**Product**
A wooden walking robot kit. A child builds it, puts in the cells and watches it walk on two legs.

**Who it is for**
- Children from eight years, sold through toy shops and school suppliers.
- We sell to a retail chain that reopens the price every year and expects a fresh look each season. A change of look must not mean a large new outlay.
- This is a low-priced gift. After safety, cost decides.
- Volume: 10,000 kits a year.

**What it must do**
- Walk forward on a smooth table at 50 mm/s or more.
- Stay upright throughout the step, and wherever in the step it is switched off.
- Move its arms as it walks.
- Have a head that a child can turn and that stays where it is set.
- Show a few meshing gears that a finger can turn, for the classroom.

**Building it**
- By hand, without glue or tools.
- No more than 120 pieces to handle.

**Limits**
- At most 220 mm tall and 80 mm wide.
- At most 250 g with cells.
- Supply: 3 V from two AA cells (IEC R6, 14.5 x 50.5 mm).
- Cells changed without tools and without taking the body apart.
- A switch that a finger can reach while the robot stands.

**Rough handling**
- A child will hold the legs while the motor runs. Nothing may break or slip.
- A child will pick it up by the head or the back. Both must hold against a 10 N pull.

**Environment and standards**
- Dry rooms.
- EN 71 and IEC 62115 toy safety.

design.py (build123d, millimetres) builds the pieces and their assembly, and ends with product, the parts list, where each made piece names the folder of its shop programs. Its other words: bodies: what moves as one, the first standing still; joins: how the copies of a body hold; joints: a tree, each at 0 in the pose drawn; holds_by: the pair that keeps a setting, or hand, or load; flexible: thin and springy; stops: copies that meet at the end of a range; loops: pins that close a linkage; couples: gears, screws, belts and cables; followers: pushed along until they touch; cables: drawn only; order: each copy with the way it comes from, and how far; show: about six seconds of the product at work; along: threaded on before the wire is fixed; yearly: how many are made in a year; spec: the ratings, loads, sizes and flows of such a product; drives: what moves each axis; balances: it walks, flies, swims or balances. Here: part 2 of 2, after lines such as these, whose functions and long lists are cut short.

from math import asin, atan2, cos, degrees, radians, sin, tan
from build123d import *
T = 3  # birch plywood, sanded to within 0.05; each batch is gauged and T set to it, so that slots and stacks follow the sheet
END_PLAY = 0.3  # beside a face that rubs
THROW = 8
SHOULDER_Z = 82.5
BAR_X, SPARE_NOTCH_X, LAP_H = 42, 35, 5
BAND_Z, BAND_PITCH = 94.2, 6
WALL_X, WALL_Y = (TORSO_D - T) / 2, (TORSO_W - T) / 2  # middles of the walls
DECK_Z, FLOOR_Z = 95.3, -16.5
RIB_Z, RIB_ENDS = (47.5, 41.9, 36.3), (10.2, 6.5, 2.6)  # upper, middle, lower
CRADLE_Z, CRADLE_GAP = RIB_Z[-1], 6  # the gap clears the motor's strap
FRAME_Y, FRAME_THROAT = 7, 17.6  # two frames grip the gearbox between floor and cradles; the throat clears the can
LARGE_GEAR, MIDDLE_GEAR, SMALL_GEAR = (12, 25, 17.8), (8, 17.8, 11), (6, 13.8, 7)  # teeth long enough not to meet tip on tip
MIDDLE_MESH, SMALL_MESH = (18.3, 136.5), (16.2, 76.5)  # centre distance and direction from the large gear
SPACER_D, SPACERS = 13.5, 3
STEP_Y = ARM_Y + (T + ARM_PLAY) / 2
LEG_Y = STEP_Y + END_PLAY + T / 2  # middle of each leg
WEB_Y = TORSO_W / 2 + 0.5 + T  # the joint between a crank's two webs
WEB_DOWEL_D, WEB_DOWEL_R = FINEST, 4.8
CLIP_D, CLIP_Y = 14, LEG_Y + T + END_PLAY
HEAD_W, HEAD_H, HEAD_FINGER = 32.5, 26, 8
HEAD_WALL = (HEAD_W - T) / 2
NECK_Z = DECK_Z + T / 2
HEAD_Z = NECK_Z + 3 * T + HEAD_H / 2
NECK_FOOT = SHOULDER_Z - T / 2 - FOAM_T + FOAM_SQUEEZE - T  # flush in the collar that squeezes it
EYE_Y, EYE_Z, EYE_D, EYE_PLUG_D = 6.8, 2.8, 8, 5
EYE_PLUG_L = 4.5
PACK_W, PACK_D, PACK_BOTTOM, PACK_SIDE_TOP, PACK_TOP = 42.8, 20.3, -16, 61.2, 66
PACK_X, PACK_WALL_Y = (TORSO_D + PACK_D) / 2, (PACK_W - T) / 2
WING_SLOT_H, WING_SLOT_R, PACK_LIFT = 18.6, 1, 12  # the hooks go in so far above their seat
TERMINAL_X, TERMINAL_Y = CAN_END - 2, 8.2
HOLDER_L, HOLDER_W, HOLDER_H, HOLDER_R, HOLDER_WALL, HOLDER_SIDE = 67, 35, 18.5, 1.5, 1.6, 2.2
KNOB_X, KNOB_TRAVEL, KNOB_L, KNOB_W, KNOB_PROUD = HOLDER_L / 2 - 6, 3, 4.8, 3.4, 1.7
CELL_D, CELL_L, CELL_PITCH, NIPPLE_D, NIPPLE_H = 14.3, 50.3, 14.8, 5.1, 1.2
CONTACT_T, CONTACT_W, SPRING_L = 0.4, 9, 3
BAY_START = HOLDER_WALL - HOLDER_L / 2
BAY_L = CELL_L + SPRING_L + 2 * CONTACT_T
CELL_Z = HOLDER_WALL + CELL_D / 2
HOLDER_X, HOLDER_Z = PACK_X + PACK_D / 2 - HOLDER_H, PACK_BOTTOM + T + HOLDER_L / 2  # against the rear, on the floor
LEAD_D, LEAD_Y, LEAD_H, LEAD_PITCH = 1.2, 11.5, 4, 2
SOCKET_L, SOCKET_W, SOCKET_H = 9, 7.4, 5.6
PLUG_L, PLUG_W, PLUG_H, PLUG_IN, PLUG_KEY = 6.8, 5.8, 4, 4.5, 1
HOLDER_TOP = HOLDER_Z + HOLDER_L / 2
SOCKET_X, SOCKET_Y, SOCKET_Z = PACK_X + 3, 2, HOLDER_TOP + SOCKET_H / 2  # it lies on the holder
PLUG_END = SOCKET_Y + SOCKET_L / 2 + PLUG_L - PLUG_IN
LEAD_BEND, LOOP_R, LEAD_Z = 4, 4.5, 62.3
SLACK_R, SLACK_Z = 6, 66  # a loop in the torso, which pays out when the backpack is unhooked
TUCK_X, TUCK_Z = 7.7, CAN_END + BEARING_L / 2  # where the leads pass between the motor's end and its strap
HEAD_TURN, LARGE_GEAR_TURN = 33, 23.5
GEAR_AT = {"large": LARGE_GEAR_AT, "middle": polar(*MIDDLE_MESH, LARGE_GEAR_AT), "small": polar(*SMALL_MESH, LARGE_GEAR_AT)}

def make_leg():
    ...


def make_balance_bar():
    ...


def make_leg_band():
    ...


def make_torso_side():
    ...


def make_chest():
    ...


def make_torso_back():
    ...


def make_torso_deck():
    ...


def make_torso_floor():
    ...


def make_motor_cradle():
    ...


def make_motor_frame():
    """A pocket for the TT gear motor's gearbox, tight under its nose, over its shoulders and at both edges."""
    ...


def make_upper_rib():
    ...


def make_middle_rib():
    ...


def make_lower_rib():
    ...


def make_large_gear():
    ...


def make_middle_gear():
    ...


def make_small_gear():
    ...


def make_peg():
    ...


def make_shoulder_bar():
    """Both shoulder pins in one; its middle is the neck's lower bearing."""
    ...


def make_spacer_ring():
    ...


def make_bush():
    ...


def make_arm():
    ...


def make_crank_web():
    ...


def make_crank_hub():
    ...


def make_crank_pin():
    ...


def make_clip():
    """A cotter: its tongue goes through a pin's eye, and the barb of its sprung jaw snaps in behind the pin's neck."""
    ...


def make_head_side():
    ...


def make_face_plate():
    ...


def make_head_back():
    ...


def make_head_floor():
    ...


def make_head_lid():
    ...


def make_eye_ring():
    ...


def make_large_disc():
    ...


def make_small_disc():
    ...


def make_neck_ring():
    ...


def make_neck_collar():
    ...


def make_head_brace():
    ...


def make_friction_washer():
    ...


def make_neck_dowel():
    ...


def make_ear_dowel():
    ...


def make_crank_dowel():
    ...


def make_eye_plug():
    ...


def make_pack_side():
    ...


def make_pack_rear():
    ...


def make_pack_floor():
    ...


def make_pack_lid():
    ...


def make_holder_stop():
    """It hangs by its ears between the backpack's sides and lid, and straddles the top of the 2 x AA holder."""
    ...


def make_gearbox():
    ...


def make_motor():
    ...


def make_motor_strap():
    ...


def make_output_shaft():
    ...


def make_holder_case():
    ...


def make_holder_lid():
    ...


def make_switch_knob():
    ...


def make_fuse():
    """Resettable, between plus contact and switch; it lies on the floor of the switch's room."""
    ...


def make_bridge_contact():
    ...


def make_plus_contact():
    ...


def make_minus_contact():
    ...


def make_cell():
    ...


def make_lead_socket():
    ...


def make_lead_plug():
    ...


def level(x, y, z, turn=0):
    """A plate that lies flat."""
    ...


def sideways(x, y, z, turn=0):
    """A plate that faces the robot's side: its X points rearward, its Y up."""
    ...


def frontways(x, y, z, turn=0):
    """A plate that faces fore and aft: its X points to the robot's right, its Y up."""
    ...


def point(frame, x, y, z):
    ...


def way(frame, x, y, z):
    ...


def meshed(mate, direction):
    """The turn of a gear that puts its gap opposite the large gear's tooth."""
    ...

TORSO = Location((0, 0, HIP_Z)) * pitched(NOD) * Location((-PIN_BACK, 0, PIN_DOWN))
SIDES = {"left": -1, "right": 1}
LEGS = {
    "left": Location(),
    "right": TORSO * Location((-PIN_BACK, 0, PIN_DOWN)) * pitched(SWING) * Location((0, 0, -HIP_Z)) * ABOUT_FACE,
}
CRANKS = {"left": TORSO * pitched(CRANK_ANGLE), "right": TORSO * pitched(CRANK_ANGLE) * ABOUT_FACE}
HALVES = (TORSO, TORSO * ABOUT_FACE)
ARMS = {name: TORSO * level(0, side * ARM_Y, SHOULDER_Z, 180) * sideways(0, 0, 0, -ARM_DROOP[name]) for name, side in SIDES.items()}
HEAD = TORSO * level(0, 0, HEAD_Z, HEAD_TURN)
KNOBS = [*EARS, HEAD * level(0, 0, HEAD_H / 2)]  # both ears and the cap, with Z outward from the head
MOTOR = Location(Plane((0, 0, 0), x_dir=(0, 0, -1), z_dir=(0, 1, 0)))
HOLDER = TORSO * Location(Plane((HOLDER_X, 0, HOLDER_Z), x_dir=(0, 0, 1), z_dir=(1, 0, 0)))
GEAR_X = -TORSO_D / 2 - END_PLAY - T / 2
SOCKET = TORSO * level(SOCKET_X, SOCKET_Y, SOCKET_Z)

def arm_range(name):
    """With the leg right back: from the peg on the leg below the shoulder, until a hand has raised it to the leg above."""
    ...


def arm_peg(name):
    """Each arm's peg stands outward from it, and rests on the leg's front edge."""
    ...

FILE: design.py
if __name__ == "__main__":
    leg, bar, band, side, cradle = make_leg(), make_balance_bar(), make_leg_band(), make_torso_side(), make_motor_cradle()
    motor_frame, hub, neck_ring, collar = make_motor_frame(), make_crank_hub(), make_neck_ring(), make_neck_collar()
    ribs = [make_upper_rib(), make_middle_rib(), make_lower_rib()]
    peg, spacer, bush, arm, clip = make_peg(), make_spacer_ring(), make_bush(), make_arm(), make_clip()
    web, crank_pin, crank_dowel = make_crank_web(), make_crank_pin(), make_crank_dowel()
    head_side, eye, eye_plug = make_head_side(), make_eye_ring(), make_eye_plug()
    large_disc, small_disc, ear_dowel = make_large_disc(), make_small_disc(), make_ear_dowel()
    pack_side, cell = make_pack_side(), make_cell()
    rib_at = [[TORSO * Location((0, 0, z), (roll, 0, 0)) for roll in (180, 0)] for z in RIB_Z]
    bay_end = BAY_START + BAY_L

    assembly = Compound(children=[
        *[TORSO * sideways(0, y, 0) * side for y in (-WALL_Y, WALL_Y)],  # Torso side
        TORSO * frontways(-WALL_X, 0, 0) * make_chest(),  # Chest-1
        TORSO * frontways(WALL_X, 0, 0) * make_torso_back(),  # Torso back-1
        TORSO * level(0, 0, DECK_Z) * make_torso_deck(),  # Torso deck-1
        TORSO * level(0, 0, FLOOR_Z) * make_torso_floor(),  # Torso floor-1
        *[half * level(0, 0, CRADLE_Z, 180) * cradle for half in HALVES],  # Motor cradle
        *[TORSO * sideways(0, y, 0) * motor_frame for y in (-FRAME_Y, FRAME_Y)],  # Motor frame
        *[place * ribs[0] for place in rib_at[0]],  # Upper rib
        *[place * ribs[1] for place in rib_at[1]],  # Middle rib
        *[place * ribs[2] for place in rib_at[2]],  # Lower rib
        TORSO * frontways(GEAR_X, *GEAR_AT["large"], LARGE_GEAR_TURN) * make_large_gear(),  # Large gear-1
        TORSO * frontways(GEAR_X, *GEAR_AT["middle"], meshed(MIDDLE_GEAR, MIDDLE_MESH[1])) * make_middle_gear(),  # Middle gear-1
        TORSO * frontways(GEAR_X, *GEAR_AT["small"], meshed(SMALL_GEAR, SMALL_MESH[1])) * make_small_gear(),  # Small gear-1
        *[TORSO * level(GEAR_X - T / 2 - END_PLAY, *at) * peg for at in GEAR_AT.values()],  # Peg
        *[arm_peg(name) * peg for name in SIDES],  # Peg
        TORSO * level(0, 0, SHOULDER_Z, 90) * make_shoulder_bar(),  # Shoulder bar-1
        *[half * sideways(0, -WALL_Y - (k + 1) * T, SHOULDER_Z) * spacer for half in HALVES for k in range(SPACERS)],  # Spacer ring
        *[half * sideways(0, -STEP_Y - T / 2, SHOULDER_Z) * bush for half in HALVES],  # Bush
        *[crank * sideways(THROW, -STEP_Y - T / 2, 0) * bush for crank in CRANKS.values()],  # Bush
        *[place * arm for place in ARMS.values()],  # Arm
        *[crank * sideways(0, offset - WEB_Y, 0) * web for crank in CRANKS.values() for offset in (T / 2, -T / 2)],  # Crank web
        *[crank * sideways(0, 1.5 * T - WEB_Y, 0) * hub for crank in CRANKS.values()],  # Crank hub
        *[crank * sideways(0, 2 * T - WEB_Y, 0, turn) * Location((WEB_DOWEL_R, 0, 0)) * crank_dowel for crank in CRANKS.values() for turn in (90, 180, 270)],  # Crank dowel
        *[crank * level(THROW, -WEB_Y - T, 0, -90) * crank_pin for crank in CRANKS.values()],  # Crank pin
        *[half * sideways(0, -CLIP_Y, SHOULDER_Z) * clip for half in HALVES],  # Clip
        *[crank * sideways(THROW, -CLIP_Y, 0, 180) * clip for crank in CRANKS.values()],  # Clip
        *[frame * sideways(0, -LEG_Y, 0) * leg for frame in LEGS.values()],  # Leg
        *[frame * frontways(x, -LEG_Y, 0) * bar for frame in LEGS.values() for x in (-BAR_X, BAR_X)],  # Balance bar
        *[frame * level(0, -LEG_Y, BAND_Z + k * BAND_PITCH) * band for frame in LEGS.values() for k in (-1, 0, 1)],  # Leg band
        HEAD * level(0, 0, NECK_FOOT - HEAD_Z) * make_neck_dowel(),  # Neck dowel-1
        *[HEAD * level(0, 0, z + T / 2 - HEAD_Z) * neck_ring for z in (NECK_Z + 2 * T, NECK_Z)],  # Neck ring
        *[HEAD * level(0, 0, z + T / 2 - HEAD_Z) * collar for z in (NECK_Z + T, NECK_FOOT)],  # Neck collar
        HEAD * level(0, 0, NECK_FOOT + T - HEAD_Z) * make_friction_washer(),  # Friction washer-1
        HEAD * level(0, 0, HEAD_H / 2 - 1.5 * T) * make_head_brace(),  # Head brace-1
        *[knob * level(0, 0, T / 2) * small_disc for knob in KNOBS],  # Small disc
        *[knob * level(0, 0, 1.5 * T) * large_disc for knob in KNOBS],  # Large disc
        *[knob * level(0, 0, -T) * ear_dowel for knob in KNOBS],  # Ear dowel
        *[HEAD * sideways(0, y, 0) * head_side for y in (-HEAD_WALL, HEAD_WALL)],  # Head side
        HEAD * level(0, 0, (T - HEAD_H) / 2) * make_head_floor(),  # Head floor-1
        HEAD * level(0, 0, (HEAD_H - T) / 2) * make_head_lid(),  # Head lid-1
        HEAD * frontways(-HEAD_WALL, 0, 0) * make_face_plate(),  # Face plate-1
        HEAD * frontways(HEAD_WALL, 0, 0) * make_head_back(),  # Head back-1
        *[HEAD * frontways(-HEAD_WALL - T, y, EYE_Z) * eye for y in (-EYE_Y, EYE_Y)],  # Eye ring
        *[HEAD * frontways(T - HEAD_W / 2 - EYE_PLUG_L, y, EYE_Z) * eye_plug for y in (-EYE_Y, EYE_Y)],  # Eye plug
        *[TORSO * sideways(PACK_X, y, 0) * pack_side for y in (-PACK_WALL_Y, PACK_WALL_Y)],  # Pack side
        TORSO * frontways(PACK_X + (PACK_D + T) / 2, 0, 0) * make_pack_rear(),  # Pack rear-1
        TORSO * level(PACK_X, 0, PACK_BOTTOM + T / 2) * make_pack_floor(),  # Pack floor-1
        TORSO * level(PACK_X, 0, PACK_TOP - T / 2) * make_pack_lid(),  # Pack lid-1
        TORSO * frontways(PACK_X + (PACK_D - T) / 2, 0, 0) * make_holder_stop(),  # Holder stop-1
        TORSO * MOTOR * make_gearbox(),  # Gearbox-1
        TORSO * MOTOR * make_motor(),  # Motor-1
        TORSO * MOTOR * make_motor_strap(),  # Motor strap-1
        CRANKS["left"] * MOTOR * make_output_shaft(),  # Output shaft-1
        HOLDER * make_holder_case(),  # Holder case-1
        HOLDER * make_holder_lid(),  # Holder lid-1
        HOLDER * Location((KNOB_X, -KNOB_TRAVEL / 2, HOLDER_H)) * make_switch_knob(),  # Switch knob-1
        HOLDER * Location((KNOB_X, 0, HOLDER_WALL)) * make_fuse(),  # Fuse-1
        HOLDER * Location((BAY_START, 0, CELL_Z), (0, 90, 0)) * make_bridge_contact(),  # Bridge contact-1
        HOLDER * Location((bay_end, CELL_PITCH / 2, CELL_Z), (0, -90, 0)) * make_plus_contact(),  # Plus contact-1
        HOLDER * Location((bay_end, -CELL_PITCH / 2, CELL_Z), (0, -90, 0)) * make_minus_contact(),  # Minus contact-1
        HOLDER * Location((BAY_START + CONTACT_T + SPRING_L, CELL_PITCH / 2, CELL_Z), (0, 90, 0)) * cell,  # Cell-1
        HOLDER * Location((bay_end - CONTACT_T - SPRING_L, -CELL_PITCH / 2, CELL_Z), (0, -90, 0)) * cell,  # Cell-2
        SOCKET * make_lead_socket(),  # Lead socket-1
        SOCKET * Location((0, (SOCKET_L + PLUG_L) / 2 - PLUG_IN, 0)) * make_lead_plug(),  # Lead plug-1
    ])

PLYWOOD = [
    "Leg", "Balance bar", "Leg band", "Torso side", "Chest", "Torso back", "Torso deck", "Torso floor", "Motor cradle",
    "Upper rib", "Middle rib", "Lower rib", "Large gear", "Middle gear", "Small gear", "Peg", "Shoulder bar", "Spacer ring",
    "Bush", "Arm", "Crank web", "Crank pin", "Clip", "Head side", "Face plate", "Head back", "Head floor", "Head lid",
    "Eye ring", "Large disc", "Small disc", "Pack side", "Pack rear", "Pack floor", "Pack lid",
    "Motor frame", "Crank hub", "Neck ring", "Neck collar", "Head brace", "Holder stop",
]
BEECH = ["Neck dowel", "Ear dowel", "Crank dowel", "Eye plug"]
GEAR_MOTOR = "TT gear motor 1:48 with a black double shaft, 3 V, 100 rpm, 0.5 A stalled"
BATTERY_HOLDER = "closed 2 x AA battery holder with slide switch, spring contacts and resettable fuse (holds 0.75 A, trips at 1.5 A), 3 V, 1 A"
CONNECTOR = "JST PH wire-to-wire connector, 2 poles, 2 A"
POLES = {"red plastic": 1, "black plastic": -1}
LEFT, RIGHT = way(TORSO, 0, -1, 0), way(TORSO, 0, 1, 0)
FRONT, REAR = way(TORSO, -1, 0, 0), way(TORSO, 1, 0, 0)
UP, DOWN = way(TORSO, 0, 0, 1), way(TORSO, 0, 0, -1)


def copies(piece, *numbers):
    return [f"{piece}-{number}" for number in numbers]


def pressed(into, *pieces):
    return [[piece, into, "press"] for piece in pieces]


def put(pieces, direction, travel):
    return {"put": pieces if isinstance(pieces, list) else [pieces], "from": direction, "travel": travel}


def in_turn(pieces, direction, travel):
    return [put(piece, direction, travel) for piece in pieces]


def leg_steps(n, name):
    outward = way(LEGS[name], 0, -1, 0)
    return [
        {"put": [f"Leg-{n}"]},
        put(copies("Balance bar", 2 * n - 1, 2 * n), way(LEGS[name], 0, 0, -1), 15),
        put(copies("Leg band", 3 * n - 2, 3 * n - 1, 3 * n), outward, 10),
    ]


def crank_steps(n, outward):
    """The dowels are pressed flush, the pin and the bush up to the pin's shoulder."""
    return [
        {"put": [f"Crank hub-{n}"]},
        put(copies("Crank dowel", 3 * n - 2, 3 * n - 1, 3 * n), outward, 10),
        *in_turn([*copies("Crank web", 2 * n - 1, 2 * n), f"Crank pin-{n}", f"Bush-{2 + n}"], outward, 15),
    ]


def frame_group(n):
    return {"group": f"motor frame {n}", "steps": [{"put": [f"Motor frame-{n}"]}, put(f"Motor cradle-{n}", UP, 10)]}


def gear_steps(n, size):
    """The gear is threaded on its peg, and the peg pressed into the chest up to its shoulder."""
    return [
        {"group": f"{size} gear", "steps": [{"put": [f"Peg-{n}"]}, put(f"{size.capitalize()} gear-1", REAR, 10)]},
        put(f"@{size} gear", FRONT, 15),
    ]


def knob_steps(n, knob):
    """An ear or the cap: its dowel is pressed flush, and goes into the head until the discs seat."""
    inward, outward = way(knob, 0, 0, -1), way(knob, 0, 0, 1)
    return [
        {"group": f"knob {n}", "steps": [{"put": [f"Large disc-{n}"]}, *in_turn([f"Ear dowel-{n}", f"Small disc-{n}"], inward, 10)]},
        put(f"@knob {n}", outward, 10),
    ]


def side_steps(n, name, outward):
    """All that is threaded on one end of the motor's shaft and the shoulder bar."""
    return [
        {"group": f"{name} crank", "steps": crank_steps(n, outward)},
        put(f"@{name} crank", outward, 15),
        *in_turn(copies("Spacer ring", 3 * n - 2, 3 * n - 1, 3 * n), outward, 25),
        {"group": f"{name} arm", "steps": [{"put": [f"Arm-{n}"]}, put(f"Peg-{3 + n}", outward, 10)]},
        *in_turn([f"@{name} arm", f"Bush-{n}"], outward, 20),
        {"group": f"{name} leg", "steps": leg_steps(n, name)},
        put(f"@{name} leg", outward, 90),
        put(f"Clip-{n}", UP, 12),
        put(f"Clip-{2 + n}", way(CRANKS[name], 0, 0, -1), 12),
    ]


def lead(finish, *places):
    return {"d": LEAD_D, "finish": finish, "through": [["torso", point(TORSO, *at), way(TORSO, *heading)] for at, heading in places]}


product = {
    "name": "I-Robot wooden walking robot kit",
    "yearly": 10000,
    "balances": True,
    "pieces": {
        **{name: {"folder": name.lower().replace(" ", "_"), "material": "plywood", "finish": "birch"} for name in PLYWOOD},
        **{name: {"folder": name.lower().replace(" ", "_"), "material": "beech", "finish": "beech"} for name in BEECH},
        "Friction washer": {"bought": "EPDM foam washer 6 x 12 x 3", "material": "foam", "finish": "black rubber", "grams": 0.05},
        "Gearbox": {"bought": GEAR_MOTOR, "material": "abs", "finish": "yellow plastic", "grams": 11},
        "Motor": {"bought": GEAR_MOTOR, "material": "zinc steel", "finish": "zinc steel", "grams": 17},
        "Motor strap": {"bought": GEAR_MOTOR, "material": "pc", "finish": "clear", "grams": 0.4, "flexible": True},
        "Output shaft": {"bought": GEAR_MOTOR, "material": "nylon", "finish": "black plastic", "grams": 1},
        "Holder case": {"bought": BATTERY_HOLDER, "material": "abs", "finish": "black plastic", "grams": 15.5},
        "Holder lid": {"bought": BATTERY_HOLDER, "material": "abs", "finish": "black plastic", "grams": 4},
        "Switch knob": {"bought": BATTERY_HOLDER, "material": "abs", "finish": "black plastic", "grams": 0.1},
        "Fuse": {"bought": BATTERY_HOLDER, "material": "abs", "finish": "yellow plastic", "grams": 0.2},
        "Bridge contact": {"bought": BATTERY_HOLDER, "material": "spring steel", "finish": "nickel", "grams": 0.9},
        "Plus contact": {"bought": BATTERY_HOLDER, "material": "spring steel", "finish": "nickel", "grams": 0.3},
        "Minus contact": {"bought": BATTERY_HOLDER, "material": "spring steel", "finish": "nickel", "grams": 0.5},
        "Cell": {"bought": "CELL AA", "material": "steel", "finish": "zinc steel", "grams": 23},
        "Lead socket": {"bought": CONNECTOR, "material": "nylon", "finish": "white plastic", "grams": 0.3},
        "Lead plug": {"bought": CONNECTOR, "material": "nylon", "finish": "white plastic", "grams": 0.2},
    },
    "bodies": {
        "torso": ["Torso side-1"],
        "cranks": ["Output shaft-1", *copies("Crank web", 1, 2, 3, 4), *copies("Crank hub", 1, 2), *copies("Crank dowel", *range(1, 7)), *copies("Crank pin", 1, 2), *copies("Bush", 3, 4), *copies("Clip", 3, 4)],
        "left leg": ["Leg-1", *copies("Balance bar", 1, 2), *copies("Leg band", 1, 2, 3)],
        "right leg": ["Leg-2", *copies("Balance bar", 3, 4), *copies("Leg band", 4, 5, 6)],
        "left arm": ["Arm-1", "Peg-4"],
        "right arm": ["Arm-2", "Peg-5"],
        "head": [
            "Face plate-1", "Head back-1", "Head floor-1", "Head lid-1", "Head brace-1", "Neck dowel-1", "Friction washer-1",
            *[copy for piece in ("Head side", "Eye ring", "Eye plug", "Neck ring", "Neck collar") for copy in copies(piece, 1, 2)],
            *[copy for piece in ("Ear dowel", "Small disc", "Large disc") for copy in copies(piece, 1, 2, 3)],
        ],
        "large gear": ["Large gear-1"],
        "middle gear": ["Middle gear-1"],
        "small gear": ["Small gear-1"],
        "switch": ["Switch knob-1"],
    },
    # The fingers at the edges of head, torso and backpack are squeezed between two faces only, not all round
    "joins": [
        *[join for n in (1, 2) for join in (
            *pressed(f"Torso side-{n}", "Torso deck-1", "Torso floor-1", "Shoulder bar-1", "Chest-1", "Torso back-1", f"Motor cradle-{n}"),
            *pressed(f"Torso side-{n}", f"Upper rib-{n}", f"Middle rib-{n}", f"Lower rib-{n}"),
            *pressed(f"Pack side-{n}", "Pack rear-1", "Pack floor-1", "Pack lid-1"),
            *pressed(f"Leg-{n}", *copies("Balance bar", 2 * n - 1, 2 * n), *copies("Leg band", 3 * n - 2, 3 * n - 1, 3 * n)),
            *pressed(f"Crank pin-{n}", *copies("Crank web", 2 * n - 1, 2 * n), f"Bush-{2 + n}"),
            *[join for ply in (f"Crank hub-{n}", *copies("Crank web", 2 * n - 1, 2 * n)) for join in pressed(ply, "Output shaft-1", *copies("Crank dowel", 3 * n - 2, 3 * n - 1, 3 * n))],
            *pressed(f"Motor frame-{n}", "Gearbox-1", "Torso floor-1", f"Motor cradle-{n}"),
            *pressed(f"Arm-{n}", f"Peg-{3 + n}"),
            *pressed(f"Head side-{n}", "Face plate-1", "Head back-1", "Head floor-1", "Head lid-1"),
            *pressed(f"Ear dowel-{n}", f"Head side-{n}", f"Small disc-{n}", f"Large disc-{n}"),
            *pressed(f"Eye plug-{n}", "Face plate-1", f"Eye ring-{n}"),
            [f"Pack side-{n}", "Torso back-1", "snap"],
            [f"Clip-{n}", "Shoulder bar-1", "snap"],
            [f"Clip-{2 + n}", f"Crank pin-{n}", "snap"],
        )],
        ["Holder case-1", "Pack floor-1", "rests"],  # and is shut in by the rear, the stop, and the frames' pads and ledges
        ["Lead socket-1", "Holder case-1", "rests"],  # it also hangs on its leads
        *pressed("Torso deck-1", "Chest-1", "Torso back-1"),
        *pressed("Torso floor-1", "Torso back-1"),
        *pressed("Pack floor-1", "Pack rear-1"),
        *pressed("Head floor-1", "Face plate-1", "Head back-1"),
        *pressed("Head lid-1", "Face plate-1", "Head back-1"),
        *pressed("Chest-1", *copies("Peg", 1, 2, 3)),
        *pressed("Shoulder bar-1", *copies("Spacer ring", *range(1, 7)), *copies("Bush", 1, 2)),
        *pressed("Ear dowel-3", "Head lid-1", "Small disc-3", "Large disc-3"),
        *pressed("Neck dowel-1", "Head floor-1", "Head brace-1", *copies("Neck ring", 1, 2), *copies("Neck collar", 1, 2)),
    ],
    "joints": [
        {"name": "crank", "type": "hinge", "on": "torso", "moves": "cranks", "at": point(TORSO, 0, 0, 0), "axis": LEFT},
        *[{"name": f"{name} hip", "type": "hinge", "on": "cranks", "moves": f"{name} leg", "at": point(CRANKS[name], THROW, -LEG_Y, 0), "axis": LEFT} for name in SIDES],
        *[{"name": f"{name} shoulder", "type": "hinge", "on": "torso", "moves": f"{name} arm", "at": point(ARMS[name], 0, 0, 0), "axis": RIGHT, "range": arm_range(name)} for name in SIDES],
        {"name": "neck", "type": "hinge", "on": "torso", "moves": "head", "at": point(HEAD, 0, 0, 0), "axis": UP, "holds_by": ["Friction washer-1", "Shoulder bar-1"]},
        *[{"name": f"{size} gear", "type": "hinge", "on": "torso", "moves": f"{size} gear", "at": point(TORSO, GEAR_X, *at), "axis": REAR} for size, at in GEAR_AT.items()],
        {"name": "switch", "type": "slide", "on": "torso", "moves": "switch", "at": point(HOLDER, KNOB_X, 0, HOLDER_H), "axis": LEFT, "range": [0, KNOB_TRAVEL], "holds_by": ["Switch knob-1", "Holder case-1"]},
    ],
    "stops": [{"joint": "switch", "at": at, "between": ["Switch knob-1", "Holder case-1"]} for at in (0, KNOB_TRAVEL)],
    "loops": [
        {"between": [f"{name} leg", "torso"], "type": "slot", "at": point(TORSO, 0, side * LEG_Y, SHOULDER_Z), "axis": LEFT, "along": way(LEGS[name], 0, 0, 1)}
        for name, side in SIDES.items()
    ],
    "followers": [{"joint": f"{name} shoulder", "between": [f"Peg-{3 + n}", f"Leg-{n}"], "toward": -1} for n, name in enumerate(SIDES, 1)],
    "couples": [
        {"follows": "middle gear", "drive": "large gear", "ratio": -LARGE_GEAR[0] / MIDDLE_GEAR[0], "between": ["Middle gear-1", "Large gear-1"]},
        {"follows": "small gear", "drive": "large gear", "ratio": -LARGE_GEAR[0] / SMALL_GEAR[0], "between": ["Small gear-1", "Large gear-1"]},
    ],
    # At 3 V the gear motor runs 100 rpm free and stalls at 0.04 N m. Bushes, slots and pegs are rubbed with the kit's wax.
    "drives": [{"joint": "crank", "by": ["Gearbox-1", "Output shaft-1"], "rated": 0.01, "peak": 0.04, "speed": 600}],
    # One rail: 3 V from two alkaline AA cells; its fuse holds 0.75 A and trips at 1.5 A; 0.25 A walking and 0.5 A stalled; holder 1 A, plug 2 A, leads 26 AWG.
    # Cells, the holder's fuse and slide switch (the only stop), red lead, plug, motor, plug, black lead, cells. No board, brake or sensor.
    "cables": [
        *[lead(
            colour,
            ((HOLDER_X + LEAD_H, -LEAD_Y - k * LEAD_PITCH / 2, HOLDER_TOP), (0, 0, 1)),
            ((HOLDER_X + LEAD_H + LEAD_BEND, 1 - LEAD_Y - k * LEAD_PITCH / 2, HOLDER_TOP + LEAD_BEND), (1, 0.5, 0)),
            ((SOCKET_X + k * LEAD_PITCH / 2, SOCKET_Y - SOCKET_L / 2, SOCKET_Z), (0, 1, 0)),
        ) for colour, k in POLES.items()],
        # Each motor lead passes under the motor's strap, which takes a pull off its solder tab
        *[lead(
            colour,
            ((SOCKET_X + k * LEAD_PITCH / 2, PLUG_END, SOCKET_Z), (0, 1, 0)),
            ((SOCKET_X - LOOP_R, PLUG_END + LOOP_R + k * LEAD_PITCH / 2, SOCKET_Z + 2), (-1, 0, 0.3)),
            ((SOCKET_X - 2 * LOOP_R - k * LEAD_PITCH / 2, PLUG_END, LEAD_Z - 1), (0, -1, 0.2)),
            ((WALL_X, k * LEAD_PITCH / 2, LEAD_Z), (-1, 0, 0)),
            ((0, 2 * k, SLACK_Z + SLACK_R), (-1, 0, 0)),
            ((-SLACK_R, 4 * k, SLACK_Z), (0, 0, -1)),
            ((0, 7 * k, SLACK_Z - SLACK_R), (1, 0, 0)),
            ((TUCK_X + k + 1, k * TERMINAL_Y, TUCK_Z + 5.5), (-0.25, 0, -1)),
            ((TUCK_X + k, 0, TUCK_Z), (0, -k, 0)),
            ((TUCK_X + k / 2 - 2, -k * (TERMINAL_Y - 1), TUCK_Z + 0.4 - k / 2), (-1, -k, -0.4)),
            ((0, -k * TERMINAL_Y, TERMINAL_X), (-1, 0, -0.5)),
        ) for colour, k in POLES.items()],
    ],
    "order": [
        {"put": ["Torso side-1"]},
        put(["Shoulder bar-1", "Torso deck-1"], RIGHT, 40),
        {"group": "drive", "steps": [
            {"put": ["Gearbox-1", "Motor-1", "Motor strap-1", "Output shaft-1"]},
            frame_group(1),
            put("@motor frame 1", LEFT, 20),
            frame_group(2),
            put("@motor frame 2", RIGHT, 20),
            put("Torso floor-1", DOWN, 10),
        ]},
        *in_turn(["@drive", "Torso side-2"], RIGHT, 40),
        {"group": "head", "steps": [
            {"put": ["Head side-1"]},
            *in_turn([["Face plate-1", "Head back-1"], "Head side-2"], way(HEAD, 0, 1, 0), 10),
            put("Head lid-1", UP, 10),
            *in_turn([copies("Eye plug", 1, 2), copies("Eye ring", 1, 2)], way(HEAD, -1, 0, 0), 10),
            *[step for n, knob in enumerate(KNOBS, 1) for step in knob_steps(n, knob)],
            {"group": "neck", "steps": [{"put": ["Head brace-1"]}, put("Neck dowel-1", DOWN, 10)]},
            *in_turn(["@neck", "Head floor-1", "Neck ring-1", "Neck collar-1", "Neck ring-2"], DOWN, 40),
        ]},
        put("@head", UP, 35),
        *[{"put": [piece], "path": [way(TORSO, 0, 0, -3 * T), way(TORSO, 30, 0, 0)]} for piece in ("Friction washer-1", "Neck collar-2")],
        put("Chest-1", FRONT, 15),
        put("Torso back-1", REAR, 20),
        put(["Upper rib-1", "Middle rib-1", "Lower rib-1"], LEFT, 25),
        put(["Upper rib-2", "Middle rib-2", "Lower rib-2"], RIGHT, 25),
        *[step for n, size in enumerate(GEAR_AT, 1) for step in gear_steps(n, size)],
        # For new cells the backpack is lifted off its hooks, and the holder drawn out of its open front; lid and plug stay on.
        {"group": "backpack", "steps": [
            {"put": ["Pack floor-1"]},
            put("Pack side-1", LEFT, 10),
            put("Pack side-2", RIGHT, 10),
            put("Pack rear-1", REAR, 10),
            *in_turn(["Holder stop-1", "Pack lid-1"], UP, 15),
            {"group": "battery", "steps": [
                {"put": ["Holder case-1", "Switch knob-1", "Fuse-1", "Bridge contact-1", "Plus contact-1", "Minus contact-1"]},
                put(copies("Cell", 1, 2), REAR, 25),
                put("Holder lid-1", DOWN, 60),
            ]},
            *in_turn(["@battery", ["Lead socket-1", "Lead plug-1"]], FRONT, 30),
        ]},
        {"put": ["@backpack"], "path": [way(TORSO, 0, 0, PACK_LIFT), way(TORSO, 20, 0, 0)]},
        *side_steps(1, "left", LEFT),
        *side_steps(2, "right", RIGHT),
    ],
    "show": [
        {"move": {"neck": -HEAD_TURN, "large gear": 180}, "seconds": 1},
        {"move": {"switch": KNOB_TRAVEL}, "seconds": 0.4},
        {"move": {"crank": 1440}, "seconds": 4, "steady": True},
        {"move": {"switch": 0, "neck": 0}, "seconds": 0.8},
    ],
    "spec": {"grams": 170, "volts": 3, "loads": [{"joint": "crank", "newton_metres": 0.04}]},
}
